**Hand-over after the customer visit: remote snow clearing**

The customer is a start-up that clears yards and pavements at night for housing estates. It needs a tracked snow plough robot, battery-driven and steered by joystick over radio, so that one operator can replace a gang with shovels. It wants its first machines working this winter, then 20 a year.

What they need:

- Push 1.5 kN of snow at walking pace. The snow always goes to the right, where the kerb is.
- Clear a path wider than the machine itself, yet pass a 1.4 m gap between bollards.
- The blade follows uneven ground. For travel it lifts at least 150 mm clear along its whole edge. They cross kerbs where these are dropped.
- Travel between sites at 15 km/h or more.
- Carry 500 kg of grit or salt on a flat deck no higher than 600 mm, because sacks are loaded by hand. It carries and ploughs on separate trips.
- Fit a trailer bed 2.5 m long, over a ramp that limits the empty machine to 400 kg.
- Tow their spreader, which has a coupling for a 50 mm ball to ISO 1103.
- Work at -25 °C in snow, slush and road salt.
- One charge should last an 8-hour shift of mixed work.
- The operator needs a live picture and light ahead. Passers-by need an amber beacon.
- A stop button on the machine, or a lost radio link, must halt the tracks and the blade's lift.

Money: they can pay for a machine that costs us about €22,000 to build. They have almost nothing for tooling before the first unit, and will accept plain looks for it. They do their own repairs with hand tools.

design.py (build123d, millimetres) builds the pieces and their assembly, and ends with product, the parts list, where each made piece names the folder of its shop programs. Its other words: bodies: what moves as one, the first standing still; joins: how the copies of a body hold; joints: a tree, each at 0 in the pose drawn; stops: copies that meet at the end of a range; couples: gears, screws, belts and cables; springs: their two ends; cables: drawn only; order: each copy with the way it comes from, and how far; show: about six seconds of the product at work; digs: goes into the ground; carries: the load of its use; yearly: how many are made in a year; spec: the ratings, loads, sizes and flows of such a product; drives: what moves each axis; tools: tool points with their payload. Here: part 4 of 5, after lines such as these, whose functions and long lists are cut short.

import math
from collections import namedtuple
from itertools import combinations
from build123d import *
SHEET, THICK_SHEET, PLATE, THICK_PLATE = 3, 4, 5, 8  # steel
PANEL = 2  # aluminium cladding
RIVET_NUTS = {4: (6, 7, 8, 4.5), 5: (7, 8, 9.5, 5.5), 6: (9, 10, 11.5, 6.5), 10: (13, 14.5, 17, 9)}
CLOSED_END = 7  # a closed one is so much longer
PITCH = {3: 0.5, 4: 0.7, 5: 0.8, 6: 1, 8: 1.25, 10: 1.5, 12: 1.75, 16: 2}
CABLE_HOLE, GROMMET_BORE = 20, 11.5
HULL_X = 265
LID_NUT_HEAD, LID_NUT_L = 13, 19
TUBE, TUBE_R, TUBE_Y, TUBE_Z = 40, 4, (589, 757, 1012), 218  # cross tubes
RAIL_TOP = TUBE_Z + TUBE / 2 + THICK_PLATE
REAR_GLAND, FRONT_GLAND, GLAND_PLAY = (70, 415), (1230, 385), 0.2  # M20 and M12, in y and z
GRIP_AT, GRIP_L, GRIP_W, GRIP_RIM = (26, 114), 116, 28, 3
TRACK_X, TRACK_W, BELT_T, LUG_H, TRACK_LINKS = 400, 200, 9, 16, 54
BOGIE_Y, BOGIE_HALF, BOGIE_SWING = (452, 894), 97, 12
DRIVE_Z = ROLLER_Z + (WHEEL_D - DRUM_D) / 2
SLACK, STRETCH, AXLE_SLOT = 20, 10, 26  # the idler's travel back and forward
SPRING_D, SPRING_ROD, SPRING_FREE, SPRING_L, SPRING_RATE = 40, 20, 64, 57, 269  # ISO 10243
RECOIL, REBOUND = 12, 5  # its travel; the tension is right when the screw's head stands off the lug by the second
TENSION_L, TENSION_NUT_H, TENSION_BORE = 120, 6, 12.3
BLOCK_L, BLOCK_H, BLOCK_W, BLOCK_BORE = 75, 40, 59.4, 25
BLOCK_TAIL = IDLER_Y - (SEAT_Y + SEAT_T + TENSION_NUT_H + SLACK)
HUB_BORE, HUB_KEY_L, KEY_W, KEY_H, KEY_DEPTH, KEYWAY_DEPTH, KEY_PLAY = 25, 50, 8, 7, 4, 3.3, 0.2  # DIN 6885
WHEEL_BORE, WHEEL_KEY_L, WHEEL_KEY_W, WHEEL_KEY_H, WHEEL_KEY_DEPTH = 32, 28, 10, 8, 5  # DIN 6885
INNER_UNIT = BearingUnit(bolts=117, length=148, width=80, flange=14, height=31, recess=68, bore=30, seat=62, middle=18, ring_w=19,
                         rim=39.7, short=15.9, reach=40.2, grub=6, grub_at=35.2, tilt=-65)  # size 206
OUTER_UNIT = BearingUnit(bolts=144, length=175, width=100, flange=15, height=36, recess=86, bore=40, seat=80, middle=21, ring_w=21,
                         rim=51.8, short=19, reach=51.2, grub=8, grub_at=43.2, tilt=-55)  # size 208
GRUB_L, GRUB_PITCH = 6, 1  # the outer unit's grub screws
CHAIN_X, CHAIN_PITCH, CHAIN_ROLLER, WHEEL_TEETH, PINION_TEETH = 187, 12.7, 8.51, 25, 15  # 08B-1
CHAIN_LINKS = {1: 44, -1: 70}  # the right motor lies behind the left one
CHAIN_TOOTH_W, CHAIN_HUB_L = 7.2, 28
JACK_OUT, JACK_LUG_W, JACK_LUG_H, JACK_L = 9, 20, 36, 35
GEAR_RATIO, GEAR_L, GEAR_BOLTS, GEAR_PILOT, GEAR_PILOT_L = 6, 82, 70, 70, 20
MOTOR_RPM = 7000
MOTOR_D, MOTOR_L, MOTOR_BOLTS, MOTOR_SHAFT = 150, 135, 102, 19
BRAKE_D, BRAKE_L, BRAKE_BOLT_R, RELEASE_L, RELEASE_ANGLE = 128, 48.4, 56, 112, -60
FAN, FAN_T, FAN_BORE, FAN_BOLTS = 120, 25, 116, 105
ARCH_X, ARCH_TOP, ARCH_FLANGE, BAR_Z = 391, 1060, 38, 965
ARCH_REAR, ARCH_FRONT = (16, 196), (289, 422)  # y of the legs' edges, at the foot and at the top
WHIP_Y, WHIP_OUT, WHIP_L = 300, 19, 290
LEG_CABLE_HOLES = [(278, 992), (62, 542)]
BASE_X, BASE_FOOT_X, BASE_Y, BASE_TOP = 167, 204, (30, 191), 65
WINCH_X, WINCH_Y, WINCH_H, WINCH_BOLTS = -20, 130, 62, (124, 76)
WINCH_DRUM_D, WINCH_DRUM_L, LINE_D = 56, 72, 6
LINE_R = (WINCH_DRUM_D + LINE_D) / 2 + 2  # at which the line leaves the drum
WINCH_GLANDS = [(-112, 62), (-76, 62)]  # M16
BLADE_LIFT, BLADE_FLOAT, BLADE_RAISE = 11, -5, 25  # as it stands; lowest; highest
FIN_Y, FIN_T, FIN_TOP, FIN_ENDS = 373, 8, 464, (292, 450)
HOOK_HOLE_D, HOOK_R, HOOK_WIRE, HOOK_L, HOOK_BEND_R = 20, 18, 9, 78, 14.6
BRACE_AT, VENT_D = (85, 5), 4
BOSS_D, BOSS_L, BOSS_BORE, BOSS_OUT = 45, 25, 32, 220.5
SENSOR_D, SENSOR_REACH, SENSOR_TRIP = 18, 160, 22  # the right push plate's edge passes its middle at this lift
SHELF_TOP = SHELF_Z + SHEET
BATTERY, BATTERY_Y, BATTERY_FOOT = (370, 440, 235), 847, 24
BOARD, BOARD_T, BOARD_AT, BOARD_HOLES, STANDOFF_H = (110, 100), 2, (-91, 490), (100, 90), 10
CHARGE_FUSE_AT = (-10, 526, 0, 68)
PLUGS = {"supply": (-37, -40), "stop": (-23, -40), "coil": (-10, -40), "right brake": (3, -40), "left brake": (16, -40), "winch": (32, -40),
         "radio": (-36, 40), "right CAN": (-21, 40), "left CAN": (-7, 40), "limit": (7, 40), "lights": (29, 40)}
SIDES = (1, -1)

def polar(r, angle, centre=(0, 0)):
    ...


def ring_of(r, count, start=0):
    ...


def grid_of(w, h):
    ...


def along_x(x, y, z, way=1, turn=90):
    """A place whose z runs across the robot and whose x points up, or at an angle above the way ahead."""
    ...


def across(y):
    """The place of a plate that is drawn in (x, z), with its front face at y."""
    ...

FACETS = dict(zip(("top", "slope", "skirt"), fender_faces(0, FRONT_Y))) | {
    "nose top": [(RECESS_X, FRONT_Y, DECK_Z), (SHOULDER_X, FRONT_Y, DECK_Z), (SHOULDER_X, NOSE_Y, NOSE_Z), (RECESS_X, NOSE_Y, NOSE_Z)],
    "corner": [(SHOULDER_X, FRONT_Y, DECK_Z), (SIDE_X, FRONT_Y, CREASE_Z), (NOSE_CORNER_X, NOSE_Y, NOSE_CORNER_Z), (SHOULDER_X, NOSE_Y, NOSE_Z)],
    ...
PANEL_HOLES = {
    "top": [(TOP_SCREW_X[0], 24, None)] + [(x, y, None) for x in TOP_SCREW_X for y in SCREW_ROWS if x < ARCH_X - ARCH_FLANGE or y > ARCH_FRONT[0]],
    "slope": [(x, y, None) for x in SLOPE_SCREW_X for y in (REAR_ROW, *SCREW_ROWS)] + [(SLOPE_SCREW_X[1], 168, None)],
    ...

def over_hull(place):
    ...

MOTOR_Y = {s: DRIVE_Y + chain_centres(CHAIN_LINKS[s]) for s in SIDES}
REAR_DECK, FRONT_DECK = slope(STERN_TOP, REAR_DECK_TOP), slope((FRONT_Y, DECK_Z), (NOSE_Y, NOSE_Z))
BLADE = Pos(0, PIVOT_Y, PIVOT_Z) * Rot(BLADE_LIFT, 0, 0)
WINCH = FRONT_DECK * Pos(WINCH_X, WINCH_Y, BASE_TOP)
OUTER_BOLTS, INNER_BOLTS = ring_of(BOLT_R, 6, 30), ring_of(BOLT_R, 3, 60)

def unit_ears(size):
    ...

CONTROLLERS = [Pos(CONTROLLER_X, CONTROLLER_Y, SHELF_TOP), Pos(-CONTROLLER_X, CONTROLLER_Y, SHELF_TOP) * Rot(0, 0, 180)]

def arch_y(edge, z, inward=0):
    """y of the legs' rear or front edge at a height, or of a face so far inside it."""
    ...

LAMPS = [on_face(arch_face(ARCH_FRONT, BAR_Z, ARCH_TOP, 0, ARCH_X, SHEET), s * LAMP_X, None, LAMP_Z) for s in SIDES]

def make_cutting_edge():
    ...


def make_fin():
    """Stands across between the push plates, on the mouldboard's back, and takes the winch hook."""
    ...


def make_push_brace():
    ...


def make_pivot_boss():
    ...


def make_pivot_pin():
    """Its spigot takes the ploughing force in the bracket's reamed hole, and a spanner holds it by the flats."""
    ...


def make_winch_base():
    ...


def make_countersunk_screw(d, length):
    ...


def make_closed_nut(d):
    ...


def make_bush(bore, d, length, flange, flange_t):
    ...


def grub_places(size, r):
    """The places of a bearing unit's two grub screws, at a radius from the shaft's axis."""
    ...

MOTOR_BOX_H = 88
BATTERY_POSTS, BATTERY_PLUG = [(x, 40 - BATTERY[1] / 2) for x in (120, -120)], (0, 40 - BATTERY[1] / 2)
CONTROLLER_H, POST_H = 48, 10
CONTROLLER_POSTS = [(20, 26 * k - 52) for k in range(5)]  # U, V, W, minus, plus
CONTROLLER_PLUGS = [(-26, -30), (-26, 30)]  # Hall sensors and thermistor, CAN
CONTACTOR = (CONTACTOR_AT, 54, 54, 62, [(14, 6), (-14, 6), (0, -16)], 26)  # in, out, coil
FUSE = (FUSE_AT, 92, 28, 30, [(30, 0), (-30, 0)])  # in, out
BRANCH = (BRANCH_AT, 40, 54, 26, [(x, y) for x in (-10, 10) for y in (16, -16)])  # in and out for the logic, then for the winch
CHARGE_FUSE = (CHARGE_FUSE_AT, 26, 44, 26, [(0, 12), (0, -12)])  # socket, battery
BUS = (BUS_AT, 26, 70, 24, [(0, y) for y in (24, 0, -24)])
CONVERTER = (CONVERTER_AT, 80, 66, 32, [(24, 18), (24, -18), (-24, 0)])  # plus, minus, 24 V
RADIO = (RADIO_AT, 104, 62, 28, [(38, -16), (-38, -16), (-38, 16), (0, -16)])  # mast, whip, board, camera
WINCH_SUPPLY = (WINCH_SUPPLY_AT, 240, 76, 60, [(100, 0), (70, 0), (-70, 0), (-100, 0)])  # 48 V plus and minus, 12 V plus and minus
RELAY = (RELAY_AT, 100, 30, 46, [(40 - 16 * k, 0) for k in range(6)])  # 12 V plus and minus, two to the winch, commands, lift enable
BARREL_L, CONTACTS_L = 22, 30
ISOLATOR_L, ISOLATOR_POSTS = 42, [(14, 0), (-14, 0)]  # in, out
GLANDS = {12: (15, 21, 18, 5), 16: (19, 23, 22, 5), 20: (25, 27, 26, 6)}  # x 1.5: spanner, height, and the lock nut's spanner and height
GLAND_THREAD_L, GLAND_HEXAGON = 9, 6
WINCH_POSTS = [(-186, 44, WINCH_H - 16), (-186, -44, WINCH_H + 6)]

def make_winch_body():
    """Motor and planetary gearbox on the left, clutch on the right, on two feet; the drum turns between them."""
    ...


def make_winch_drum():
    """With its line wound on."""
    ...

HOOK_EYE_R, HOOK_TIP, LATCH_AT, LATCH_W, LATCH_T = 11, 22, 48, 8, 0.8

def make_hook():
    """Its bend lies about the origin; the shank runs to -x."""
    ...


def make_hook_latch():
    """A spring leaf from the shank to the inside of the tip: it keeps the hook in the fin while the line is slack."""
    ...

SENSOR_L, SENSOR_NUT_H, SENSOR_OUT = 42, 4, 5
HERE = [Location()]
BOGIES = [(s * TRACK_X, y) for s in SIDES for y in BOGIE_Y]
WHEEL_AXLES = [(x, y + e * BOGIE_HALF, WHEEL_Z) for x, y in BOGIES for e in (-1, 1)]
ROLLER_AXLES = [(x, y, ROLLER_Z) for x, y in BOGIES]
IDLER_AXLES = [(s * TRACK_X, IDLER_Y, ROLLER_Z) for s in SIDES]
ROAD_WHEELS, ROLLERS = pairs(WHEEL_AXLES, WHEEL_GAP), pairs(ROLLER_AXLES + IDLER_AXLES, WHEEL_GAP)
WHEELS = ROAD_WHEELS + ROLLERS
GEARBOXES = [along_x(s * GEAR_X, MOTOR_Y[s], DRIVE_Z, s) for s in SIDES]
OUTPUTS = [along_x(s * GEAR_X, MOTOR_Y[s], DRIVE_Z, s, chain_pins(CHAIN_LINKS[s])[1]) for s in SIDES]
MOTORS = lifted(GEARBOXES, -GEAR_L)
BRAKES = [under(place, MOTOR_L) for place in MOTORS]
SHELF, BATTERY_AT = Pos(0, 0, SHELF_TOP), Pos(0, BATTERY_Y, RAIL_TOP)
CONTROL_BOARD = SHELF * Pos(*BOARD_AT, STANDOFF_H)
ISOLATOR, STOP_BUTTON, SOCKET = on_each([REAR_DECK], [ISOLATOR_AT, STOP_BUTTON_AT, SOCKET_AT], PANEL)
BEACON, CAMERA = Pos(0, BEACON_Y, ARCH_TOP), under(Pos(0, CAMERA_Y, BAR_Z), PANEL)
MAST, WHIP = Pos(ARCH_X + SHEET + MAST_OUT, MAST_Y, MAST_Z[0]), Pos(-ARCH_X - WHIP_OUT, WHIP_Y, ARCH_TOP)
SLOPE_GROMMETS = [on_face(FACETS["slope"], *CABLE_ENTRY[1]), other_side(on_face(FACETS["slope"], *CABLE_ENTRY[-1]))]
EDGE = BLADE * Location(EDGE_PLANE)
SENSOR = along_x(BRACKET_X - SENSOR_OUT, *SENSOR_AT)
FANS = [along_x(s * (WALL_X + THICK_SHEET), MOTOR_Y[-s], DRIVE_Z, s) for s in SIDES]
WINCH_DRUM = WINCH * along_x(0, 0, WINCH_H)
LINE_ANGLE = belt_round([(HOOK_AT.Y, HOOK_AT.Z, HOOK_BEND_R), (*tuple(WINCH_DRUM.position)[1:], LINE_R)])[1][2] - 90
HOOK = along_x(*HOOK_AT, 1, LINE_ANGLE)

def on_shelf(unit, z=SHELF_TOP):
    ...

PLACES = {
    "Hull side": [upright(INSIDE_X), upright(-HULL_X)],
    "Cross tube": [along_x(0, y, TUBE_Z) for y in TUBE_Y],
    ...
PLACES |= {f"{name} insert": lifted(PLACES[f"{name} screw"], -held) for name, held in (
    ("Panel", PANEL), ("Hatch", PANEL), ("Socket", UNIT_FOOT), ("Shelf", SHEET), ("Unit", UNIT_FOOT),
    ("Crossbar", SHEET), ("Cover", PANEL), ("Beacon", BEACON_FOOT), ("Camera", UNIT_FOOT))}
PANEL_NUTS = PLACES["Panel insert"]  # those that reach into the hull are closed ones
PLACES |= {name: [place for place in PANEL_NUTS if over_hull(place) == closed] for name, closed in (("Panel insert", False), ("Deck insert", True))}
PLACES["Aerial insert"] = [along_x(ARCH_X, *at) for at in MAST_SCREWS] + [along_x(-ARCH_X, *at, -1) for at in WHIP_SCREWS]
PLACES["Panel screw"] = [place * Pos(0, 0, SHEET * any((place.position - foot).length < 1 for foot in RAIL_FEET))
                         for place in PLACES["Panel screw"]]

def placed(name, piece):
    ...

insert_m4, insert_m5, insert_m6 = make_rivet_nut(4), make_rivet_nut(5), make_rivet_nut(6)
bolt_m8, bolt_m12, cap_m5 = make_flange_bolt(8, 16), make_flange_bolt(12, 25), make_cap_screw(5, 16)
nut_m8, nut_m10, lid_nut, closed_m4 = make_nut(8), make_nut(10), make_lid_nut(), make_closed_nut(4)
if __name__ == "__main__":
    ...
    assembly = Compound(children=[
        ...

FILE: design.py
        BLADE * across(FIN_Y + FIN_T) * make_fin(),  # Fin-1
        BLADE * along_x(0, *BRACE_AT) * make_push_brace(),  # Push brace-1
        *placed("Pivot boss", make_pivot_boss()),  # Pivot boss
        *placed("Pivot bush", make_bush(25, BOSS_BORE, 20, 39, 3.5)),  # Pivot bush
        *placed("Pivot pin", make_pivot_pin()),  # Pivot pin
        *placed("Pivot bolt", bolt_m12),  # Pivot bolt
        EDGE * make_cutting_edge(),  # Cutting edge-1
        *placed("Edge screw", make_countersunk_screw(8, 20)),  # Edge screw
        *placed("Edge nut", nut_m8),  # Edge nut
        FRONT_DECK * make_winch_base(),  # Winch base-1
        *placed("Base bolt", bolt_m8),  # Base bolt
        WINCH * make_winch_body(),  # Winch body-1
        WINCH_DRUM * make_winch_drum(),  # Winch drum-1
        *placed("Winch bolt", bolt_m8),  # Winch bolt
        HOOK * make_hook(),  # Hook-1
        HOOK * make_hook_latch(),  # Hook latch-1
        *placed("Panel insert", insert_m6),  # Panel insert
        *placed("Deck insert", make_closed_nut(6)),  # Deck insert
        *placed("Shelf insert", insert_m6),  # Shelf insert
        *placed("Crossbar insert", insert_m6),  # Crossbar insert
        *placed("Unit insert", insert_m5),  # Unit insert
        *placed("Cover insert", insert_m5),  # Cover insert
        *placed("Aerial insert", insert_m5),  # Aerial insert
        *placed("Hatch insert", closed_m4),  # Hatch insert
        *placed("Socket insert", closed_m4),  # Socket insert
        *placed("Beacon insert", insert_m4),  # Beacon insert
        *placed("Camera insert", insert_m4),  # Camera insert
    ])

# ---------------------------------------------------------------- what each piece is

STEEL, SHAFT_STEEL, SHEET_ALLOY, BAR_ALLOY, ACETAL = "structural steel S355", "steel C45", "aluminium 5052-H32", "aluminium 6061-T6", "acetal (POM)"
BLACK, ORANGE, TEAL = "#1d1e20 paint", "#f2601c paint", "#2b8198 plastic"


def made(material, finish, *names):
    return {name: {"folder": name.lower().replace(" ", "_"), "material": material, "finish": finish} for name in names}


def standard(size, *names, finish="zinc steel"):
    return {name: {"bought": size, "finish": finish} for name in names}


def unit(bought, material, finish, grams, *threads):
    return {"bought": bought, "material": material, "finish": finish, "grams": grams} | ({"threads": list(threads)} if threads else {})


def thread(d, start, end, male=False, pitch=None):
    return {"male": male, "d": d, "pitch": pitch or PITCH[d], "from": list(start), "to": list(end)}


def tapped(d, points, z0, z1):
    return [thread(d, (*at, z0), (*at, z1)) for at in points]


def flange_bolts(d, length, *names, grade="8.8", coat="zinc plated"):
    bolt = unit(f"hex flange bolt M{d} x {length}, class {grade}, black {coat}, DIN 6921", f"steel, class {grade}", "blackened steel",
                round(d * d * (length + 1.2 * d) / 125), thread(d, (0, 0, -1), (0, 0, -length), True))
    return dict.fromkeys(names, bolt)


def key(width, height, length):
    return unit(f"round-ended key {width} x {height} x {length} to DIN 6885", SHAFT_STEEL, "bright steel", round(width * height * length / 135))


def chain_sprocket(teeth, bore, hub, grams):
    screw = thread(6, (hub / 2, 0, CHAIN_HUB_L / 2), (bore / 2 + 3.3, 0, CHAIN_HUB_L / 2))
    return unit(f"sprocket 08B-1, {teeth} teeth, hardened, bore {bore} with keyway and set screw hole", SHAFT_STEEL, "steel", grams, screw)


def rubber_grommet(wall):
    return unit(f"rubber grommet for a {CABLE_HOLE} mm hole, bore {GROMMET_BORE}, {wall} mm panel", "rubber", "black rubber", 3) | {"flexible": True}


def rivet_nut(d, closed=False):
    hole, _, length, threaded = RIVET_NUTS[d]
    kind = "closed blind rivet nut M{}, sealed under its small countersunk head" if closed else "blind rivet nut M{}, small countersunk head"
    grams = round((hole ** 2 - d ** 2) * (length + closed * CLOSED_END) / 215, 1)
    return unit(f"{kind.format(d)}, knurled, for a {hole} mm hole", "steel", "zinc steel", grams,
                thread(d, (0, 0, threaded - length), (0, 0, -length - closed * (CLOSED_END - 1.5))))


def rivet_nuts(d, *names, closed=False):
    return {f"{name} insert": rivet_nut(d, closed) for name in names}

def gland(d, insert, grams):
    return unit(f"cable gland M{d} x 1.5, IP68, {insert}", "PA6", "black plastic", grams, thread(d, (0, 0, 0), (0, 0, -GLAND_THREAD_L), True, 1.5))


def gland_nut(d):
    return unit(f"gland lock nut M{d} x 1.5", "PA6", "black plastic", 2, thread(d, (0, 0, 0), (0, 0, GLANDS[d][3]), pitch=1.5))


WHEEL_BEARING = "double-row angular contact ball bearing 3204-2RS, 20 x 47 x 20.6"
BEARING_UNIT = "two-bolt flange ball bearing unit 206, 30 mm bore with grub screws, with centring recess 68 H8 and holes tapped M12"
OUTER_BEARING_UNIT = "two-bolt flange ball bearing unit 208, 40 mm bore with grub screws, with centring recess 86 H8 and holes tapped M12"
GEARBOX = f"planetary gearbox {GEAR_RATIO}:1, frame 90, 100 N m, keyed output 20"
MOTOR = f"brushless motor 48 V 3 kW, 8 N m rated to 3600 rpm and 16 peak, field-weakened to {MOTOR_RPM} rpm, with Hall sensors and thermistor"
BRAKE = "spring-applied brake 16 N m, 24 V 30 W, bore 19, 128 x 48.4, with hand release lever"
WINCH_UNIT = "electric winch 9 kN: motor 12 V 700 W, planetary gears 153:1, load brake, drum with 6 mm line"
LAMP, BEACON_LAMP, DOME = "LED work lamp 24 V 10 W, 88 round, M16 stud", "amber LED beacon 24 V 6 W", "dome camera 24 V 3 W"
STOP = "emergency stop button 22 mm, 40 mm head, twist release"
MAIN_SWITCH = "battery isolator switch 48 V 300 A with key, for a 22 mm hole"
SAFETY_HOOK = "forged eye hook 10 kN with spring latch"
BUSH = unit("flanged sintered bronze bush 25 x 32 x 20, flange 39 x 3.5", "sintered bronze", "bronze", 52)
SEALED_NUT = unit("closed blind rivet nut M6, flat head with sealing ring, for a 9 mm hole", "steel", "zinc steel", 6,
                  thread(6, (0, 0, -5), (0, 0, 2 - LID_NUT_L)))

PIECES = (
    made(STEEL, BLACK, "Hull tub", "Hull top", "Hull side", "Cross tube", "Tube end", "Battery rail", "Drive wall right", "Drive wall left",
         "Bracket backer", "Winch frame", "Fender right", "Fender left", "Fender nose right", "Fender nose left", "Fender end", "Fender rib",
         "Cheek", "Hitch angle", "Hitch plate", "Hitch tube", "Hitch pin", "Bogie plate", "Bogie hub", "Wheel axle", "Tension lug", "Arch leg right",
         "Arch leg left", "Nose bracket right", "Nose bracket left", "Mouldboard", "Push plate right", "Push plate left", "End rib",
         "Lower stiffener", "Upper stiffener", "Strap", "Fin", "Push brace", "Pivot boss", "Winch base", "Jack lug", "Blade stop",
         "Middle rib", "Trailing rib", "Inner stiffener", "Lashing rail")
    | made(SHEET_ALLOY, ORANGE, "Top panel", "Slope panel right", "Slope panel left", "Skirt panel", "Nose top panel", "Corner panel",
           "Nose skirt panel", "Nose front panel", "Rear cap panel", "Rear skirt panel", "Bow panel", "Front deck panel", "Rear deck panel")
    | made(SHEET_ALLOY, BLACK, "Deck lid", "Crossbar", "Bridge", "Whip bracket", "Chain cover")
    | made(SHEET_ALLOY, "aluminium", "Shelf", "Motor plate", "Crossbar cover", "Mast plate")
    | made(STEEL, "blackened steel", "Stop pin", "Collar", "Spring seat", "Spring guide")
    | made(SHAFT_STEEL, "blackened steel", "Idler block")
    | made(STEEL, "zinc steel", "Drive hub", "Drum sleeve", "Sprocket sleeve")
    | made(SHAFT_STEEL, "zinc steel", "Pivot sleeve", "Roller axle", "Drive shaft", "Pivot pin")
    | made(BAR_ALLOY, BLACK, "Side plate", "Wheel hub", "Guide disc", "Clamp ring", "Inner guide disc")
    | made(BAR_ALLOY, "aluminium", "Seal carrier", "Guide bar", "Beam spacer")
    | made(ACETAL, "#262729 plastic", "Roller", "Track sprocket")
    | made(ACETAL, TEAL, "Drum")
    | made("rubber NR", "#2b8198 rubber", "Tyre")
    | made("rubber EPDM", "#2a2b2d rubber", "Deck mat")
    | made("foam", "#2a2b2d rubber", "Lid gasket", "Chain cover gasket")  # closed-cell EPDM
    | made("wear steel 450 HB", BLACK, "Cutting edge")
    | made("FR4", "green plastic", "Control board")
    | made(BAR_ALLOY, BLACK, "Lid rib")
    | standard("ISO7380 M6x16", "Panel screw", "Crossbar screw", "Shelf screw", "Chain cover screw", finish="blackened steel")
    | standard("ISO7380 M8x25", "Guide screw", finish="blackened steel")
    | standard("ISO7380 M4x8", "Deck screw", finish="blackened steel")
    | standard("ISO7380 M6x20", "Lid screw", finish="blackened steel")
    | standard("ISO7380 M4x12", "Hatch screw", "Socket screw", "Camera screw", finish="blackened steel")
    | standard("ISO7380 M4x16", "Beacon screw")
    | standard("ISO7380 M5x12", "Cover screw")
    | standard("ISO7380 M5x16", "Aerial screw")
    | standard("ISO4762 M12x20", "Inner unit bolt")
    | standard(f"ISO4762 M8x{JACK_L}", "Jack screw")
    | standard("ISO7380 M4x30", "Fan screw")  # low heads: the left chain runs past them, its connecting link's clip on the far side
    | standard("ISO4762 M8x130", "Outer drum screw", finish="blackened steel")
    | standard("ISO4762 M8x100", "Inner drum screw", finish="blackened steel")
    | standard("ISO4762 M8x20", "Gearbox screw")
    | standard("ISO4762 M8x25", "Motor screw")
    | standard("ISO4762 M6x60", "Brake screw")
    | standard("ISO4762 M5x16", "Unit screw")
    | standard("ISO4762 M5x12", "Rail screw")
    | standard("ISO4762 M3x6", "Board screw")
    | standard("ISO10642 M8x20", "Edge screw", finish="blackened steel")
    | standard("ISO4026 M6x12", "Chain wheel set screw")
    | standard("ISO4026 M6x10", "Pinion set screw")
    | standard("ISO4035 M12", "Tension nut")
    | standard("ISO4035 M16x1.5", "Lamp nut")
    | standard("ISO7040 M10", "Stern nut")
    | standard("ISO7040 M8", "Arch nut", "Edge nut", "Whip nut", finish="blackened steel")
    | rivet_nuts(6, "Panel", "Shelf", "Crossbar")
    | rivet_nuts(5, "Unit", "Cover", "Aerial")
    | rivet_nuts(4, "Beacon", "Camera")
    | rivet_nuts(6, "Deck", closed=True)
    | rivet_nuts(4, "Hatch", "Socket", closed=True)
    | flange_bolts(16, 100, "Beam bolt", grade="10.9", coat="zinc flake coated")
    | flange_bolts(12, 20, "Outer unit bolt")
    | flange_bolts(12, 25, "Axle bolt", "Hub bolt", "Pivot bolt")
    | flange_bolts(10, 30, "Hitch bolt")
    | flange_bolts(10, 25, "Motor plate bolt")
    | flange_bolts(10, 20, "Bracket bolt")
    | flange_bolts(8, 20, "Arch bolt")
    | flange_bolts(8, 16, "Battery bolt", "Base bolt", "Winch bolt")
    | {
        "Tension screw": unit(f"hex bolt M12 x {TENSION_L}, threaded to the head, class 10.9, with nylon locking patch", "steel, class 10.9",
                              "blackened steel", 110, thread(12, (0, 0, 0), (0, 0, -TENSION_L), True)),
        "Recoil spring": unit(f"compression die spring ISO 10243, {SPRING_D} x {SPRING_ROD}, free length {SPRING_FREE}, {SPRING_RATE} N/mm",
                              "spring steel", "black paint", 250),
        "Lid nut": SEALED_NUT,
        "Chain cover nut": SEALED_NUT,
        "Motor plate nut": rivet_nut(10),
        "Fan": unit("axial fan 120 x 120 x 25, 24 V 4 W, 135 m3/h", "PBT-GF30", "black plastic", 160),
        "Deck grip": unit(f"closed flush pull {GRIP_L} x {GRIP_W}", "ABS", "black plastic", 12),
        "Drain bung": unit(f"closed rubber grommet for a {CABLE_HOLE} mm hole, {SHEET} mm panel", "rubber EPDM",
                           "black rubber", 4) | {"flexible": True},
        "Leg grommet": rubber_grommet(SHEET),
        "Slope grommet": rubber_grommet(PANEL),
        "Aerial gland": gland(20, "for cables of 6 to 12", 11),
        "Harness gland": gland(20, "for cables of 6 to 12", 11),
        "Winch gland": gland(16, "for cables of 4.5 to 10", 7),
        "Sensor gland": gland(12, "for cables of 3.5 to 7", 4),
        "Breather": unit("membrane vent plug M12 x 1.5, IP68", "PA6", "black plastic", 3, thread(12, (0, 0, 0), (0, 0, -GLAND_THREAD_L), True, 1.5)),
        "Rear gland nut": gland_nut(20),
        "Winch gland nut": gland_nut(16),
        "Front gland nut": gland_nut(12),
        "Hub washer": unit("hardened clamping washer DIN 6340 M12, 13 x 35 x 5", "steel C45, hardened", "blackened steel", 33),
        "Hub key": key(KEY_W, KEY_H, HUB_KEY_L),
        "Chain wheel key": key(WHEEL_KEY_W, WHEEL_KEY_H, WHEEL_KEY_L),
        "Pinion key": key(6, 6, 25),
        "Motor key": key(6, 6, 20),
        "Circlip": unit("bore circlip DIN 472 47 x 1.75, groove 49.5 x 1.85", "spring steel", "blackened steel", 7) | {"flexible": True},
        "Bogie bush": BUSH,
        "Pivot bush": BUSH,
        "Wheel bearing outer ring": unit(WHEEL_BEARING, "bearing steel 100Cr6 with rubber seals", "bright steel", 110),
        "Wheel bearing inner ring": unit(WHEEL_BEARING, "bearing steel 100Cr6", "bright steel", 50),
        "Bearing unit housing": unit(BEARING_UNIT, "cast iron", "green paint", 620, *tapped(12, unit_ears(INNER_UNIT), 0, INNER_UNIT.flange)),
        "Bearing unit outer ring": unit(BEARING_UNIT, "bearing steel 100Cr6 with rubber seals", "bright steel", 170),
        "Bearing unit inner ring": unit(BEARING_UNIT, "bearing steel 100Cr6", "bright steel", 140),
        "Outer bearing unit housing": unit(OUTER_BEARING_UNIT, "cast iron", "green paint", 980,
                                           *tapped(12, unit_ears(OUTER_UNIT), 0, OUTER_UNIT.flange)),
        "Outer bearing unit outer ring": unit(OUTER_BEARING_UNIT, "bearing steel 100Cr6 with rubber seals", "bright steel", 341),
        "Outer bearing unit inner ring": unit(OUTER_BEARING_UNIT, "bearing steel 100Cr6", "bright steel", 279,
                                              *[thread(OUTER_UNIT.grub, a.position, b.position, pitch=GRUB_PITCH)
                                                for a, b in zip(*[grub_places(OUTER_UNIT, d / 2) for d in (OUTER_UNIT.rim, OUTER_UNIT.bore)])]),
        "Outer bearing unit grub screw": unit(OUTER_BEARING_UNIT, "steel, class 45H", "blackened steel", 2,
                                              thread(OUTER_UNIT.grub, (0, 0, 0), (0, 0, -GRUB_L), True, GRUB_PITCH)),
        "Shaft seal": unit("rotary shaft seal 40 x 62 x 7, type AS, nbr", "rubber", "black rubber", 27),
        "Track": unit(f"endless corded rubber track belt 200 wide, {TRACK_LINKS} pitches, with steel clips and two rows of guide horns",
                      "rubber NR with cords", "#1a1a1b rubber", 7900),
        "Chain wheel": chain_sprocket(WHEEL_TEETH, WHEEL_BORE, 60, 740),
        "Pinion": chain_sprocket(PINION_TEETH, 20, 45, 320),
        "Right chain": unit(f"roller chain 08B-1, {CHAIN_LINKS[1]} pitches", "steel", "steel", 390),
        "Left chain": unit(f"roller chain 08B-1, {CHAIN_LINKS[-1]} pitches", "steel", "steel", 620),
        "Gearbox housing": unit(GEARBOX, "steel and aluminium", "grey paint", 2300, *tapped(8, grid_of(GEAR_BOLTS, GEAR_BOLTS), 0, -16)),
        "Gearbox output": unit(GEARBOX, "alloy steel 42CrMo4", "bright steel", 650),
        "Gearbox input": unit(GEARBOX, "alloy steel 42CrMo4", "bright steel", 350),
        "Motor stator": unit(MOTOR, "aluminium, steel and copper", "black paint", 6600, *tapped(8, grid_of(MOTOR_BOLTS, MOTOR_BOLTS), 0, -14),
                             *tapped(6, ring_of(BRAKE_BOLT_R, 3, 60), -MOTOR_L, 14 - MOTOR_L)),
        "Motor rotor": unit(MOTOR, "steel and magnets", "bright steel", 2400),
        "Brake body": unit(BRAKE, STEEL, "zinc steel", 2400),
        "Brake disc": unit(BRAKE, "steel hub, aluminium disc with linings", "black plastic", 200),
        "Battery": unit("LiFePO4 battery 48 V 140 Ah with protection board for 280 A, thermistors, heater and capped posts", "steel case and cells",
                        "#2c3f66 paint", 62000),
        "Motor controller": unit("brushless motor controller 48 V, battery current limited to 100 A, phases 100 A rated and 200 A peak, CAN",
                                 "aluminium", "aluminium", 1100),
        "Contactor": unit("sealed contactor 48 V 300 A with precharge resistor, coil 24 V 4 W", "PA6-GF30", "black plastic", 430),
        "Main fuse": unit("fuse holder with ANL fuse 250 A 80 V", "PA6-GF30", "grey plastic", 150),
        "Branch fuses": unit("fuse holder with two fuses 58 V, 10 A and 30 A", "PA6-GF30", "grey plastic", 70),
        "Charge fuse": unit("fuse holder with bolt-down fuse 30 A 80 V", "PA6-GF30", "grey plastic", 50),
        "Minus bar": unit("bus bar 300 A with three studs", "PA6-GF30 and copper", "black plastic", 160),
        "Logic converter": unit("DC-DC converter 48 V to 24 V 10 A, fused", "aluminium", "aluminium", 300),
        "Winch converter": unit("DC-DC converter 48 V to 12 V 60 A, fused", "aluminium", "aluminium", 1500),
        "Winch relay": unit("solid-state reversing relay 12 V with soft start and 50 A current limit, 24 V inputs and enable", "aluminium",
                            "black paint", 380),
        "Radio": unit("radio receiver and video transmitter 24 V 6 W, CAN, with watchdog", "aluminium", "grey paint", 240),
        "Standoff": unit("brass board spacer M3, 10 high, with a 6 mm stud", "brass C360", "brass", 2,
                         thread(3, (0, 0, 0), (0, 0, -6), True), thread(3, (0, 0, STANDOFF_H), (0, 0, STANDOFF_H - 6))),
        "Stop button": unit(STOP, "PA6", "black plastic", 14, thread(22, (0, 0, -0.5), (0, 0, -13), True, 1.5)),
        "Stop head": unit(STOP, "PA6", "#b8402a plastic", 14),
        "Isolator": unit(MAIN_SWITCH, "PA6-GF30", "black plastic", 240, thread(22, (0, 0, -1), (0, 0, 8), True, 1.5)),
        "Isolator key": unit(MAIN_SWITCH, "PA6-GF30", "black plastic", 8),
        "Switch nut": unit("ring nut M22 x 1.5", "PA6", "black plastic", 3, thread(22, (0, 0, 0), (0, 0, 6), pitch=1.5)),
        "Contact block": unit("clip-on contact block for a 22 mm switch, 2 NC, 24 V 6 A", "PA6", "grey plastic", 30),
        "Charging socket": unit("panel charging socket 48 V 25 A with sprung lid", "PA6", "#f2601c plastic", 90),
        "Lashing ring": unit("lashing ring with M10 stud", "steel", "blackened steel", 110, thread(10, (0, 0, 0), (0, 0, -17), True)),
        "Lamp": unit(LAMP, "aluminium", "black paint", 260, thread(16, (0, 0, 0), (0, 0, -14), True, 1.5)),
        "Lamp lens": unit(LAMP, "PC", "chrome", 30),
        "Beacon base": unit(BEACON_LAMP, "ABS", "black plastic", 150),
        "Beacon lens": unit(BEACON_LAMP, "PC", "#f4560e plastic", 80),
        "Camera base": unit(DOME, "aluminium", "white paint", 220),
        "Camera dome": unit(DOME, "PC", "#17181c plastic", 40),
        "Mast": unit("collinear aerial 868 MHz, 588 long", "glass fibre", "#55585c plastic", 280),
        "Mast clip": unit("P-clip 22 mm, 15 wide", "stainless steel 304", "bright steel", 14),
        "Whip": unit("whip aerial 1.2 GHz with M8 stud", "stainless steel 304", "black plastic", 45, thread(8, (0, 0, 0), (0, 0, -15), True)),
        "Limit switch": unit("inductive proximity sensor M18 x 1, flush, 8 mm range, 24 V, PNP, normally closed", "brass", "nickel", 70,
                             thread(SENSOR_D, (0, 0, 0), (0, 0, SENSOR_L), True, 1)),
        "Sensor nut": unit("sensor nut M18 x 1, 24 across flats", "brass", "nickel", 8, thread(SENSOR_D, (0, 0, 0), (0, 0, SENSOR_NUT_H), pitch=1)),
        "Winch body": unit(WINCH_UNIT, "steel and aluminium", "black paint", 4300, *tapped(8, grid_of(*WINCH_BOLTS), 0, 16)),
        "Winch drum": unit(WINCH_UNIT, "steel and fibre line", "#303134 plastic", 900),
        "Hook": unit(SAFETY_HOOK, "steel", "zinc steel", 130),
        "Hook latch": unit(SAFETY_HOOK, "stainless spring steel 301", "bright steel", 2) | {"flexible": True},
    })
PIECES["Idler block"]["threads"] = [thread(12, (-BLOCK_TAIL, 0, 0), (-BLOCK_BORE / 2, 0, 0))]

# ---------------------------------------------------------------- cables
# Each is tied down every 200 mm to the shelf, the hull or the arch; the ties are left out


def point(place, x=0, y=0, z=0):
    return (place * Pos(x, y, z)).position


def cable(d, finish, *corners):
    """A cable on the hull that runs straight from corner to corner, and round each in a bend of three and a half diameters."""
    corners = [Vector(p) for p in corners]
    ways = [(q - p).normalized() for p, q in zip(corners, corners[1:])]
    through = [(corners[0], ways[0])]
    for p, u, v in zip(corners[1:], ways, ways[1:]):
        reach = 3.5 * d * math.tan(math.radians(u.get_angle(v)) / 2)
        through += [(p - u * reach, u), (p + v * reach, v)]
    return {"d": d, "finish": finish, "through": [["hull", list(p), list(way)] for p, way in through + [(corners[-1], ways[-1])]]}


def over(z, start, *stops):
    """Up from a terminal, across at a height, and down on the last stop."""
    return [start, *[(*tuple(p)[:2], z) for p in (start, *stops)], stops[-1]]


def beside(corners, r, angle):
    """The same way for one cable of a bundle, at a radius and an angle from its middle."""
    corners = [Vector(p) for p in corners]
    ways = [(q - p).normalized() for p, q in zip(corners, corners[1:])]
    offset, found = point(Location(Plane((0, 0, 0), z_dir=ways[0])), *polar(r, angle)), []
    for p, u, v in zip(corners, ways[:1] + ways, ways + ways[-1:]):
        offset -= u * (offset.dot(u + v) / u.dot(u + v))
        found.append(p + offset)
    return found


def posts(unit, z=SHELF_TOP):
    return [point(on_shelf(unit[0], z), *at, unit[3] + POST_H) for at in unit[4]]


def plug(name, dx=0):
    return point(CONTROL_BOARD, PLUGS[name][0] + dx, PLUGS[name][1], BOARD_T)


def contact(x):
    """A lead's way out of the stop button's contact block."""
    return [point(STOP_BUTTON, x, 0, -BARREL_L - CONTACTS_L - out) for out in (0, 22)]


def isolator_lead(k, end):
    post = point(ISOLATOR, *ISOLATOR_POSTS[k], -PANEL - ISOLATOR_L - POST_H / 2)
    return cable(MAIN_LEAD, RED, post, (post.X, 290, 474), *down_on(474, end))


RED, DARK, PHASE, SIGNAL = "red rubber", "black rubber", "orange rubber", "grey rubber"
MAIN_LEAD = 13  # 50 mm2
DRIVES = dict(zip(("right", "left"), SIDES))
MINUS_POSTS, PLUS_POSTS = [[point(place, *CONTROLLER_POSTS[k], CONTROLLER_H + POST_H) for place in CONTROLLERS] for k in (3, 4)]
BATTERY_PLUS, BATTERY_MINUS, CHARGE_PLUG = [point(BATTERY_AT, x, y - 10, BATTERY[2] + 7) for x, y in (*BATTERY_POSTS, BATTERY_PLUG)]
CHARGE_PLUS, CHARGE_MINUS = [CHARGE_PLUG + Vector(s * CHARGE_FUSE_AT[0], 0, 0) for s in SIDES]
CHARGE_Y, CHARGE_Z = 594, 410  # the charging leads cross the hull here, behind the battery
CONTACTOR_IN, CONTACTOR_OUT, CONTACTOR_COIL = posts(CONTACTOR)
LOGIC_FUSE, WINCH_FUSE = posts(BRANCH)[:2], posts(BRANCH)[2:]
WINCH_FEED, WINCH_RELAY = posts(WINCH_SUPPLY, RAIL_TOP), posts(RELAY, RAIL_TOP)


def into_hull(side):
    """From outside a fender's grommet, under the fender and through the gland in the hull's side."""
    grommet = SLOPE_GROMMETS[side < 0]
    return [point(grommet, z=62), point(grommet, z=-34), *[(side * x, *REAR_GLAND) for x in (HULL_X + 70, HULL_X - 40)]]


ARCH_TRUNK = [*[(25 - ARCH_X, arch_y(ARCH_REAR, z) + 28, z) for z in (BAR_Z - 20, 600)],
              *[(x, *LEG_CABLE_HOLES[1]) for x in (25 - ARCH_X, -ARCH_X - 36)], *into_hull(-1)]
ARCH_LEADS = [beside(ARCH_TRUNK, 3.5, 72 * k) for k in range(5)]


def from_arch(k, head, *tail):
    """One of the five leads that run down the left leg in one sealed sleeve; they are drawn bare"""
    first = ARCH_LEADS[k][0]
    return cable(4, DARK, *head, first + (first - ARCH_LEADS[k][1]).normalized() * (40 + 5 * k), *ARCH_LEADS[k][1:], *tail)


def down_on(z, end):
    return [(end.X, end.Y, z), end]


def motor_leads(k, name):
    side, box = DRIVES[name], lambda x, y: Vector(DRIVES[name] * x, MOTOR_Y[DRIVES[name]] + DRIVES[name] * y, DRIVE_Z + MOTOR_BOX_H)
    terminal = lambda at: point(CONTROLLERS[k], *at, CONTROLLER_H + POST_H)
    brake = point(BRAKES[k], BRAKE_D / 2, 0, BRAKE_L / 2)
    return [*[cable(8, PHASE, *over(430, box(17, 15 * n - 15), terminal(CONTROLLER_POSTS[n]))) for n in range(3)],
            cable(4, SIGNAL, *over(418, box(-2, 16), terminal(CONTROLLER_PLUGS[0]))),
            cable(4, SIGNAL, brake, (brake.X, brake.Y, box(0, 0).Z - 5), box(-26, 0) - Vector(0, 0, 5)),
            cable(4, SIGNAL, *over(410 + 32 * (side > 0), box(-16, -12), plug(f"{name} brake"))),
            cable(4, SIGNAL, *over(448 + 5 * k, terminal(CONTROLLER_PLUGS[1]), plug(f"{name} CAN"))),
            cable(9, RED, *over(452 + 28 * k, CONTACTOR_OUT, PLUS_POSTS[k])),
            cable(9, DARK, *over(440, posts(BUS)[1 + k], MINUS_POSTS[k]))]


def fan_lead(fan):
    start = point(fan, FAN / 2, 0, FAN_T / 2)
    return cable(4, SIGNAL, *over(425, start, (start.X, 240), posts(CONVERTER)[2]))


def charge_lead(finish, aside, *tail):
    """One of the charging socket's two leads, which run side by side along the shelf's right edge and across behind the battery."""
    x, y = 172 + aside, CHARGE_Y + aside
    return cable(5, finish, point(SOCKET, aside, 0, -36), point(SOCKET, aside, 0, -84), (x, 170, 376), (x, 420, 376), (x, y, CHARGE_Z),
                 (tail[0][0], y, CHARGE_Z), *tail)


def winch_lead(k, y):
    x, side, z = WINCH_POSTS[k]
    start, way_in = point(WINCH, x + 9, side, z), WINCH_GLANDS[k]
    return cable(8, (RED, DARK)[k], start, point(WINCH, x + 45, side + math.copysign(8, side), z), point(FRONT_DECK, -112, y, BASE_TOP + 48),
                 point(FRONT_DECK, -112, y, 56),
                 point(FRONT_DECK, *way_in, 56), point(FRONT_DECK, *way_in, -50), *down_on(370, WINCH_RELAY[3 - k]))


LINE_WAY = [0, *polar(1, LINE_ANGLE)]
LINE_START = WINCH_DRUM.position + Vector(0, *polar(LINE_R, LINE_ANGLE + 90))
LINE_END = point(HOOK, -HOOK_L - HOOK_EYE_R, HOOK_BEND_R)

CABLES = [
    cable(MAIN_LEAD, RED, BATTERY_PLUS, (BATTERY_PLUS.X, 600, BATTERY_PLUS.Z), *down_on(440, posts(FUSE)[0])),
    isolator_lead(0, CONTACTOR_IN),
    isolator_lead(1, posts(FUSE)[1]),
    cable(MAIN_LEAD, DARK, BATTERY_MINUS, (BATTERY_MINUS.X, 615, BATTERY_MINUS.Z), (-95, 565, 474), *down_on(474, posts(BUS)[0])),
    *motor_leads(0, "right"),
    *motor_leads(1, "left"),
    cable(4, RED, *over(436, CONTACTOR_IN, LOGIC_FUSE[0])),
    cable(4, RED, *over(462, LOGIC_FUSE[1], posts(CONVERTER)[0])),
    cable(4, DARK, *over(408, posts(BUS)[2], (-36, 250), posts(CONVERTER)[1])),
    cable(5, SIGNAL, *over(420, posts(CONVERTER)[2], (-165, 250), (-165, 410), plug("supply"))),
    cable(4, SIGNAL, *over(436, CONTACTOR_COIL, plug("coil"))),
    *map(fan_lead, FANS),
    cable(5, SIGNAL, *over(466, posts(RADIO)[2], (-175, 260), (-175, 490), plug("radio"))),
    cable(3, SIGNAL, *contact(-7), (20, 250, 457), *down_on(457, plug("stop", -1))),
    cable(3, SIGNAL, *contact(7), (26, 256, 457), *down_on(457, plug("stop", 1))),
    charge_lead(RED, -4, *down_on(CHARGE_Z, posts(CHARGE_FUSE)[0])),
    cable(5, RED, CHARGE_PLUS, *down_on(CHARGE_PLUS.Z, posts(CHARGE_FUSE)[1])),
    charge_lead(DARK, 4, (CHARGE_MINUS.X, CHARGE_Y + 4, CHARGE_MINUS.Z), CHARGE_MINUS),
    cable(6, RED, *over(470, CONTACTOR_OUT, WINCH_FUSE[0])),
    cable(6, RED, *over(476, WINCH_FUSE[1], (215, 540), (215, 1105))[:-1], (215, 1160, 400), *down_on(400, WINCH_FEED[0])),
    cable(6, DARK, *over(465, posts(BUS)[1], (228, 520), (228, 1105))[:-1], (228, 1175, 420), *down_on(420, WINCH_FEED[1])),
    cable(8, RED, *over(345, WINCH_FEED[2], WINCH_RELAY[0])),
    cable(8, DARK, *over(345, WINCH_FEED[3], WINCH_RELAY[1])),
    winch_lead(0, BASE_Y[1] + 32),
    winch_lead(1, BASE_Y[0] - 32),
    cable(4, SIGNAL, *over(400, WINCH_RELAY[4], (-215, 1150), (-215, 570), plug("winch"))),
    cable(4, DARK, *[point(SENSOR, z=SENSOR_L + out) for out in (6, 26)], (HULL_X + 23, 1290, 362),
          (HULL_X + 43, *FRONT_GLAND), (HULL_X - 40, *FRONT_GLAND), *down_on(FRONT_GLAND[1], WINCH_RELAY[5])),
    cable(4, SIGNAL, *over(410, WINCH_RELAY[5], (-225, 1160), (-225, 602), (-84, 602), plug("limit"))),
    from_arch(0, [point(LAMPS[0], z=-4), point(LAMPS[0], z=-150)], (-185, 200, 474), *down_on(474, plug("lights", -4))),
    from_arch(1, [point(LAMPS[1], z=-4), point(LAMPS[1], z=-60)], (-180, 200, 474), *down_on(474, plug("lights"))),
    from_arch(2, [point(BEACON), point(BEACON, z=-50)], (-175, 200, 474), *down_on(474, plug("lights", 4))),
    from_arch(3, [point(CAMERA), point(CAMERA, z=-35)], (-100, 110, 420), *down_on(420, posts(RADIO)[3])),
    from_arch(4, [point(WHIP, z=-15), (-ARCH_X - WHIP_OUT, WHIP_Y - 4, 1020),
                  *[(x, *LEG_CABLE_HOLES[0]) for x in (-ARCH_X - WHIP_OUT, 25 - ARCH_X)]], (-100, 116, 415), *down_on(415, posts(RADIO)[1])),
    cable(8, DARK, point(MAST), point(MAST, z=-32), (405, 144, 874), (405, 103, 778), (405, 82, 668), (405, 130, 577), *into_hull(1),
          (190, 120, 385), (175, 235, 385), (175, 235, 460), *down_on(460, posts(RADIO)[0])),
    {"d": LINE_D, "finish": "black rubber", "through": [["winch drum", list(WINCH_DRUM.position), [1, 0, 0]], ["hull", list(LINE_START), LINE_WAY],
                                                        ["blade", list(LINE_END), LINE_WAY]]},
]

# ---------------------------------------------------------------- bodies and joints


def numbers(name, which=None):
    return which or range(1, len(PLACES.get(name, HERE)) + 1)


def copies(name, which=None):
    return [f"{name}-{n}" for n in numbers(name, which)]


def share(name, k, parts=2):
    """The numbers of the copies that belong to one of several like sets, such as the right side."""
    count = len(PLACES[name]) // parts
    return range(k * count + 1, (k + 1) * count + 1)


def of_set(k, *names, parts=2):
    return [copy for name in names for copy in copies(name, share(name, k, parts))]


def wheel_numbers(*axles):
    return [2 * axle + n for axle in axles for n in (1, 2)]


def on_axles(*axles):
    """What is fast to these axles: the bearings' inner rings and the bolts."""
    return copies("Wheel bearing inner ring", wheel_numbers(*axles)) + copies("Axle bolt", wheel_numbers(*axles))


def rim(n):
    return f"Tyre-{n}" if n <= len(ROAD_WHEELS) else f"Roller-{n - len(ROAD_WHEELS)}"


def seat(n):
    return rim(n).replace("Tyre", "Wheel hub")


def joint(name, on, moves, at, axis=(-1, 0, 0), kind="hinge", **more):
    return {"name": name, "type": kind, "on": on, "moves": moves, "at": list(at), "axis": list(axis), **more}


FIRST_ROLLER, FIRST_IDLER = len(WHEEL_AXLES), len(WHEEL_AXLES) + len(ROLLER_AXLES)
BOGIE_NAMES = [f"{side} {end} bogie" for side in DRIVES for end in ("rear", "front")]
AXLE_BODIES = [name for name in BOGIE_NAMES for _ in SIDES] + ["hull"] * len(ROLLER_AXLES) + [f"{side} idler" for side in DRIVES]
WHEEL_NAMES = [f"wheel {n}" for n in range(1, len(WHEELS) + 1)]
BLADE_PLATES = ["Push plate right-1", "Push plate left-1"]
BLADE_RIBS = ["End rib-1", "Middle rib-1", "Trailing rib-1"]
STIFFENERS = ["Lower stiffener-1", "Upper stiffener-1", "Inner stiffener-1"]

BODIES = {"hull": ["Hull tub-1"]}
JOINTS, COUPLES, STOPS, SPRINGS = [], [], [], []
for k, side in enumerate(DRIVES):
    one = lambda name: f"{name}-{k + 1}"
    BODIES[f"{side} drive wheel"] = of_set(k, "Drive shaft", "Drive hub", "Hub key", "Track sprocket", "Clamp ring", "Outer drum screw",
                                           "Inner drum screw", "Drum sleeve", "Sprocket sleeve", "Hub washer", "Hub bolt", "Chain wheel",
                                           "Chain wheel key", "Chain wheel set screw", "Guide disc", "Inner guide disc",
                                           "Bearing unit inner ring", "Outer bearing unit inner ring", "Outer bearing unit grub screw")
    BODIES[f"{side} drive wheel"] += copies("Drum", (k + 1, k + 3))
    BODIES[f"{side} pinion"] = of_set(k, "Gearbox output", "Pinion", "Pinion key", "Pinion set screw")
    BODIES[f"{side} rotor"] = of_set(k, "Motor rotor", "Motor key", "Gearbox input", "Brake disc")
    BODIES[f"{side} idler"] = [one("Idler block"), f"Wheel axle-{FIRST_ROLLER + k + 1}", *on_axles(FIRST_IDLER + k)]
    BODIES[f"{side} tensioner"] = [one("Tension screw"), one("Spring guide"), one("Tension nut")]
    BODIES[f"{side} recoil"] = [one("Spring seat")]
    JOINTS += [joint(f"{side} track", "hull", f"{side} drive wheel", PLACES["Drive hub"][k].position),
               joint(f"{side} pinion", "hull", f"{side} pinion", GEARBOXES[k].position),
               joint(f"{side} rotor", "hull", f"{side} rotor", MOTORS[k].position),
               joint(f"{side} recoil", "hull", f"{side} recoil", PLACES["Spring seat"][k].position, (0, 1, 0), "slide", range=[-RECOIL, REBOUND]),
               joint(f"{side} tensioner", f"{side} recoil", f"{side} tensioner", PLACES["Tension screw"][k].position, (0, -1, 0),
                     range=[travel * 360 / PITCH[12] for travel in (-SLACK, STRETCH)]),
               joint(f"{side} idler", f"{side} recoil", f"{side} idler", IDLER_AXLES[k], (0, 1, 0), "slide", range=[-SLACK, STRETCH])]
    SPRINGS.append({"copy": one("Recoil spring"), "from": ["hull", list(PLACES["Recoil spring"][k].position)],
                    "to": [f"{side} recoil", list(PLACES["Spring seat"][k].position)]})
    COUPLES += [{"follows": f"{side} pinion", "drive": f"{side} track", "between": [one("Pinion"), one("Chain wheel")],
                 "belt": f"{side.capitalize()} chain-1"},
                {"follows": f"{side} rotor", "drive": f"{side} pinion", "ratio": GEAR_RATIO,
                 "between": [one("Gearbox input"), one("Gearbox output")], "unit": True},
                {"follows": f"{side} idler", "drive": f"{side} tensioner", "ratio": PITCH[12] / 360,
                 "between": [one("Idler block"), one("Tension screw")]}]
    STOPS += [{"joint": f"{side} idler", "at": at, "between": [f"Wheel axle-{FIRST_ROLLER + k + 1}", f"Side plate-{2 * k + 1}"]}
              for at in (-SLACK, STRETCH)]
    STOPS += [{"joint": f"{side} recoil", "at": at, "between": [one(name), one("Tension lug")]}
              for at, name in ((-RECOIL, "Spring guide"), (REBOUND, "Tension screw"))]

for k, name in enumerate(BOGIE_NAMES):
    BODIES[name] = of_set(k, "Bogie plate", "Bogie hub", "Bogie bush", parts=4) + copies("Wheel axle", wheel_numbers(k)) + on_axles(2 * k, 2 * k + 1)
    JOINTS.append(joint(name, "hull", name, ROLLER_AXLES[k], range=[-BOGIE_SWING, BOGIE_SWING]))
    STOPS += [{"joint": name, "at": s * BOGIE_SWING, "between": [f"Bogie plate-{2 * k + 1}", f"Stop pin-{k + 1}"]} for s in SIDES]
for n, (name, place) in enumerate(zip(WHEEL_NAMES, WHEELS), 1):
    k = place.position.X < 0
    BODIES[name] = [*dict.fromkeys((rim(n), seat(n))), f"Wheel bearing outer ring-{n}", f"Circlip-{n}"]
    JOINTS.append(joint(name, AXLE_BODIES[(n - 1) // 2], name, place.position))
    COUPLES.append({"follows": name, "drive": f"{list(DRIVES)[k]} track", "between": [rim(n), f"Track sprocket-{k + 1}"], "belt": f"Track-{k + 1}"})
BODIES["blade"] = BLADE_PLATES + BLADE_RIBS + STIFFENERS + of_set(0, "Pivot boss", "Pivot bush", "Edge screw", "Edge nut", parts=1)
BODIES["blade"] += [f"{name}-1" for name in ("Mouldboard", "Strap", "Fin", "Push brace", "Cutting edge", "Hook", "Hook latch")]
BODIES |= {"winch drum": ["Winch drum-1"], "stop head": ["Stop head-1"], "isolator key": ["Isolator key-1"]}
LINE_ARM = (LINE_END - BLADE.position).cross(Vector(LINE_WAY)).X  # the line's lever about the blade's pivot
WINCH_RATIO = abs(LINE_ARM) / LINE_R
JOINTS += [joint("blade lift", "hull", "blade", BLADE.position, (1, 0, 0), range=[BLADE_FLOAT - BLADE_LIFT, BLADE_RAISE - BLADE_LIFT]),
           joint("winch drum", "hull", "winch drum", WINCH_DRUM.position, (1, 0, 0)),
           joint("stop", "hull", "stop head", STOP_BUTTON.position, -Plane(STOP_BUTTON).z_dir, "slide", range=[0, 5],
                 holds_by=["Stop head-1", "Stop button-1"]),
           joint("isolator", "hull", "isolator key", ISOLATOR.position, Plane(ISOLATOR).z_dir, range=[0, 90],
                 holds_by=["Isolator key-1", "Isolator-1"])]
STOPS += [{"joint": "blade lift", "at": BLADE_RAISE - BLADE_LIFT, "between": list(pair)} for pair in zip(BLADE_PLATES, copies("Blade stop"))]
# The blade is rigid, and is worked in the radio's slow range of 5 km/h; the top speed is for travel with it raised.
# It is the drum that drives: the line lifts the blade, and its weight lowers it; with the line slack it floats on the ground
COUPLES.append({"follows": "winch drum", "drive": "blade lift", "ratio": WINCH_RATIO, "cable": True})


def joined(how, first, *others):
    return [[first, copy, how] for other in others for copy in (copies(other) if "-" not in other else [other])]


def set_in(name, sheets):
    """Rivet nuts, shared out in equal runs over the sheets that carry them."""
    return [[sheet, nut, "crimp"] for k, sheet in enumerate(sheets) for nut in of_set(k, name, parts=len(sheets))]


def carrier(facet, k):
    """The steel under a facet of the right (0) or the left (1) fender."""
    side = list(DRIVES)[k]
    return f"Fender end-{k + 1}" if "rear" in facet else f"Fender nose {side}-1" if "nose" in facet or facet == "corner" else f"Fender {side}-1"


PANEL_CARRIERS = [carrier(facet, k) for k in (0, 1) for facet in FACETS for _ in PANEL_HOLES[facet]]

# Welds are MIG; those under the cladding are made from below, and the fenders' laps on the hull's top are welded tight all round.
# Every screw that has no lock nut or patch is fitted with medium thread locker, and those that pass through the hull
# with sealant under their heads; neither is drawn
JOINS = [
    *joined("weld", "Hull tub-1", "Hull side", "Drive wall right", "Drive wall left", "Bracket backer"),
    *joined("weld", "Hitch angle-1", "Hull tub", "Drive wall right", "Drive wall left"),
    *[join for side in copies("Hull side") for join in joined("weld", side, "Hull top", "Cross tube")],
    *[[f"Cross tube-{n % len(TUBE_Y) + 1}", f"Tube end-{n + 1}", "weld"] for n in range(2 * len(TUBE_Y))],
    *[join for rail in copies("Battery rail") for join in joined("weld", rail, "Cross tube")],
    *joined("weld", "Hull top-1", "Winch frame", "Cheek", "Fender right", "Fender left", "Fender nose right", "Fender nose left"),
    *[join for k, side in enumerate(DRIVES) for join in joined("weld", f"Fender {side}-1", f"Hull side-{k + 1}", f"Fender end-{k + 1}",
                                                               f"Fender nose {side}", *copies("Fender rib")[k::2])],
    *[[f"Hull side-{n % 2 + 1}", rib, "weld"] for n, rib in enumerate(copies("Fender rib"))],
    *joined("weld", "Hitch tube-1", "Hitch plate", "Hitch pin"),
    *joined("weld", "Crossbar-1", "Bridge"),
    *joined("weld", "Deck lid-1", "Lid rib"),
    *[[f"{a} {side}-1", f"{b}-{n}", "weld"] for a, b in (("Drive wall", "Jack lug"), ("Nose bracket", "Blade stop"))
      for n, side in enumerate(DRIVES, 1)],
    *[join for k in range(len(BOGIES)) for plate in of_set(k, "Bogie plate", parts=4)
      for join in joined("weld", plate, f"Bogie hub-{k + 1}", *copies("Wheel axle", wheel_numbers(k)))],
    *[join for k in range(len(BOGIES)) for join in joined("press", f"Bogie hub-{k + 1}", *of_set(k, "Bogie bush", parts=4))],
    *[[f"Idler block-{n}", f"Wheel axle-{FIRST_ROLLER + n}", "press"] for n in (1, 2)],
    # These threads are bonded with high-strength locker
    *[[f"{a}-{n}", f"{b}-{n}", "glue"] for a, b in (("Tension screw", "Tension nut"), ("Tension screw", "Spring guide"), ("Drive shaft", "Hub bolt"))
      for n in (1, 2)],
    *[[f"Seal carrier-{n}", f"Shaft seal-{n}", "press"] for n in (1, 2)],
    *[[f"Pivot boss-{n}", f"Pivot bush-{n}", "press"] for n in (1, 2)],
    *[[seat(n), f"Wheel bearing outer ring-{n}", "press"] for n in numbers("Circlip")],
    *[[seat(n), rim(n), "overmould"] for n in numbers("Tyre")],
    *joined("weld", "Mouldboard-1", *BLADE_PLATES, *BLADE_RIBS, *STIFFENERS, "Strap", "Fin"),
    *[join for n, plate in enumerate(BLADE_PLATES, 1) for join in joined("weld", plate, "Fin", "Push brace", f"Pivot boss-{n}")],
    ["Fin-1", "Hook-1", "linked"],
    *set_in("Panel insert", [sheet for sheet, place in zip(PANEL_CARRIERS, PANEL_NUTS) if not over_hull(place)]),
    *set_in("Deck insert", [sheet for sheet, place in zip(PANEL_CARRIERS, PANEL_NUTS) if over_hull(place)]),
    *set_in("Chain cover nut", copies("Hull side")),
    *set_in("Motor plate nut", copies("Motor plate")),
    *set_in("Shelf insert", [f"Drive wall {side}-1" for side in DRIVES]),
    *set_in("Aerial insert", ["Arch leg right-1", "Arch leg right-1", "Arch leg left-1"]),
    *set_in("Cover insert", copies("Bridge")),
    *joined("crimp", "Hull top-1", "Lid nut", "Hatch insert"),
    *joined("crimp", "Rear deck panel-1", "Socket insert"),
    *joined("crimp", "Shelf-1", "Unit insert"),
    *joined("crimp", "Crossbar-1", "Crossbar insert", "Beacon insert"),
    *joined("crimp", "Crossbar cover-1", "Camera insert"),
    # These four are held by screws or a bearing housing, and only bedded in a sealant that doesn't set
    ["Hull top-1", "Rear deck panel-1", "glue"],
    ["Winch frame-1", "Front deck panel-1", "glue"],
    *[[f"Hull side-{n}", f"Seal carrier-{n}", "glue"] for n in (1, 2)],
    ["Hull tub-1", "Bow panel-1", "glue"],
    ["Deck lid-1", "Deck mat-1", "glue"],
    ["Front deck panel-1", "Deck grip-1", "glue"],
    *joined("clamp", "Mast-1", "Mast clip"),
    ["Stop button-1", "Contact block-1", "clamp"],
]

# ---------------------------------------------------------------- order of assembly

UP, DOWN, AHEAD, BACK, RIGHT, LEFT = (0, 0, 1), (0, 0, -1), (0, 1, 0), (0, -1, 0), (1, 0, 0), (-1, 0, 0)


def out_of(place, way=1):
    return tuple(round(way * v, 6) + 0 for v in Plane(place).z_dir)


def put(names, way=None, travel=60, **more):
    names = [names] if isinstance(names, str) else names
    names = [name if "-" in name or "@" in name else f"{name}-1" for name in names]
    return {"put": names} | ({"from": list(way), "travel": travel} if way else {}) | more


def reach_in(names, *moves):
    """A way in round corners, told from the place outward."""
    return put(names, path=[list(move) for move in moves])


def fit(name, travel=40, which=None, way=1, then=()):
    """Copies go in along their own axes: one step for all that come from the same side. then: the moves that lead from there into the open."""
    sides = {}
    for n in numbers(name, which):
        sides.setdefault(out_of(PLACES[name][n - 1], way), []).append(f"{name}-{n}")
    return [reach_in(names, Vector(side) * travel, *then) if then else put(names, side, travel) for side, names in sides.items()]


def group(name, *steps):
    return {"group": name, "steps": list(steps)}


def wheel(n):
    inside = out_of(WHEELS[n - 1], -1)
    return group(f"wheel {n}", put(seat(n)), *([put(rim(n), inside)] if rim(n) != seat(n) else []),
                 put([f"Wheel bearing outer ring-{n}", f"Wheel bearing inner ring-{n}"], inside), put(f"Circlip-{n}", inside))


def wheels_on(side, outer):
    """The outer or the inner wheels of one track."""
    which = [n for n, place in enumerate(WHEELS, 1) if DRIVES[side] * place.position.X > 0 and (abs(place.position.X) > TRACK_X) == outer]
    return [step for n in which for step in (wheel(n), put(f"@wheel {n}", out_of(WHEELS[n - 1])))] + fit("Axle bolt", which=which)


def bogie(k):
    axles, plates = copies("Wheel axle", wheel_numbers(k)), of_set(k, "Bogie plate", parts=4)
    return group(BOGIE_NAMES[k], put(plates[0]), put([f"Bogie hub-{k + 1}", *axles], RIGHT, 120), put(plates[1], LEFT),
                 *fit("Bogie bush", which=share("Bogie bush", k, 4)),
                 put(f"Pivot sleeve-{k + 1}", RIGHT, 120), put(f"Stop pin-{k + 1}", RIGHT, 120))


def beam(k, side):
    """A track's frame, with its bogies, idler and inner wheels, is built on the bench and then bolted to the cross tubes."""
    n, bogies = k + 1, (2 * k, 2 * k + 1)
    return [group(f"{side} beam", put(f"Side plate-{2 * n}"), put(of_set(k, "Beam spacer"), RIGHT),
                  *[step for b in bogies for step in (bogie(b), put(f"@{BOGIE_NAMES[b]}", RIGHT, 120))],
                  group(f"{side} tensioner", put(f"Tension lug-{n}"), put(f"Tension screw-{n}", BACK, 130), put(f"Spring guide-{n}", AHEAD, 130),
                        put(f"Recoil spring-{n}", AHEAD, 130), put(f"Spring seat-{n}", AHEAD, 130), put(f"Tension nut-{n}", AHEAD)),
                  group(f"{side} idler", put(f"Idler block-{n}"), put(f"Wheel axle-{FIRST_ROLLER + n}", RIGHT, 120),
                        put(f"@{side} tensioner", BACK)),
                  put(f"@{side} idler", RIGHT, 120), put(of_set(k, "Guide bar"), RIGHT, 120), put(f"Side plate-{2 * n - 1}", RIGHT),
                  *fit("Guide screw", which=share("Guide screw", k)),
                  put(of_set(k, "Roller axle"), RIGHT, 160), *fit("Collar", 50, share("Collar", k)), *wheels_on(side, False)),
            put(f"@{side} beam", (DRIVES[side], 0, 0), 200),
            *fit("Beam bolt", 110, share("Beam bolt", k))]


def drive_shaft(k, side):
    n, s = k + 1, DRIVES[side]
    inner, outer = [[f"{name} {part}-{n}" for part in ("housing", "outer ring", "inner ring")] for name in ("Bearing unit", "Outer bearing unit")]
    inner_way, outer_way = [(0, 300, 160), (0, 0, 250)], [(0, 300, 160), (-s * 130, 0, 0), (0, 0, 250)]
    return [*fit("Jack screw", 30, [n], then=[(s * 50, 0, 0), (0, 100, 0), (s * 300, 0, 0)]),
            reach_in(inner, (-s * 20, 0, 0), *inner_way),
            *fit("Inner unit bolt", 75, share("Inner unit bolt", k), then=outer_way),
            group(f"{side} seal", put(f"Seal carrier-{n}"), put(f"Shaft seal-{n}", (s, 0, 0))),
            reach_in(f"@{side} seal", (-s * 35, 0, 0), *outer_way),
            reach_in(outer + of_set(k, "Outer bearing unit grub screw"), (-s * 20, 0, 0), *outer_way),
            *fit("Outer unit bolt", 240, share("Outer unit bolt", k)),
            put(f"Fan-{n}", (s, 0, 0), 350), *fit("Fan screw", 350, share("Fan screw", k)),
            reach_in(f"Chain wheel-{n}", (s * 5, 0, 0), (0, -30, 55), (0, 0, 250)),
            group(f"{side} shaft", put(f"Drive shaft-{n}"), put(f"Chain wheel key-{n}", UP)),  # the key passes the outer bearing's bore
            put(f"@{side} shaft", (s, 0, 0), 440),
            *fit("Chain wheel set screw", 300, [n])]


def motor(k, side):
    n, out, inward = k + 1, (DRIVES[side], 0, 0), (-DRIVES[side], 0, 0)
    mine = lambda name, travel=40, **more: fit(name, travel, share(name, k), **more)
    return [group(f"{side} motor", put(of_set(k, "Motor stator", "Motor rotor")), put(of_set(k, "Motor key"), UP, 100),
                  put(of_set(k, "Brake body", "Brake disc"), inward), *mine("Brake screw", 70),
                  put(of_set(k, "Gearbox housing", "Gearbox output", "Gearbox input"), out), *mine("Motor screw", 130),
                  put(f"Motor plate-{n}", out), *mine("Motor plate nut"), *mine("Gearbox screw"),
                  put(f"Pinion key-{n}", tuple(Plane(OUTPUTS[k]).x_dir), 100), put(f"Pinion-{n}", out), *mine("Pinion set screw", 100)),
            reach_in(f"@{side} motor", (0, 0, 135), Vector(inward) * 3, (0, 80, 0), (0, 0, 250)),
            *mine("Motor plate bolt", 350),
            put(f"{side.capitalize()} chain", in_place="wound"),  # laid round both sprockets, and closed by its connecting link
            put(f"Chain cover gasket-{n}", out, 250), put(f"Chain cover-{n}", out, 250), *mine("Chain cover screw", 250)]


def drive_wheel(k, side):
    """The endless track slides on from the side with the sprocket in its windows; the outer drum and the outer wheels follow."""
    n, out, inward, sleeves = k + 1, (DRIVES[side], 0, 0), (-DRIVES[side], 0, 0), of_set(k, "Drum sleeve")
    return [group(f"{side} drive wheel", put(f"Drive hub-{n}"), put(f"Drum-{n + 2}", inward), put(sleeves[len(OUTER_BOLTS):], inward, 90),
                  put(f"Inner guide disc-{n}", inward), *fit("Inner drum screw", 110, share("Inner drum screw", k))),
            reach_in(f"Hub key-{n}", (0, 0, 20), (DRIVES[side] * 150, 0, 0)),
            put(f"@{side} drive wheel", out, 250),
            group(f"{side} track", put(f"Track sprocket-{n}"), put(of_set(k, "Sprocket sleeve"), out), put(f"Track-{n}", in_place="wound")),
            put(f"@{side} track", out, 250),
            put(f"Clamp ring-{n}", out, 120), put(f"Drum-{n}", out, 120), put(sleeves[:len(OUTER_BOLTS)], out, 90),
            put(f"Guide disc-{n}", out), *fit("Outer drum screw", 140, share("Outer drum screw", k)),
            *fit("Hub washer", which=[n]), *fit("Hub bolt", which=[n]), *wheels_on(side, True)]
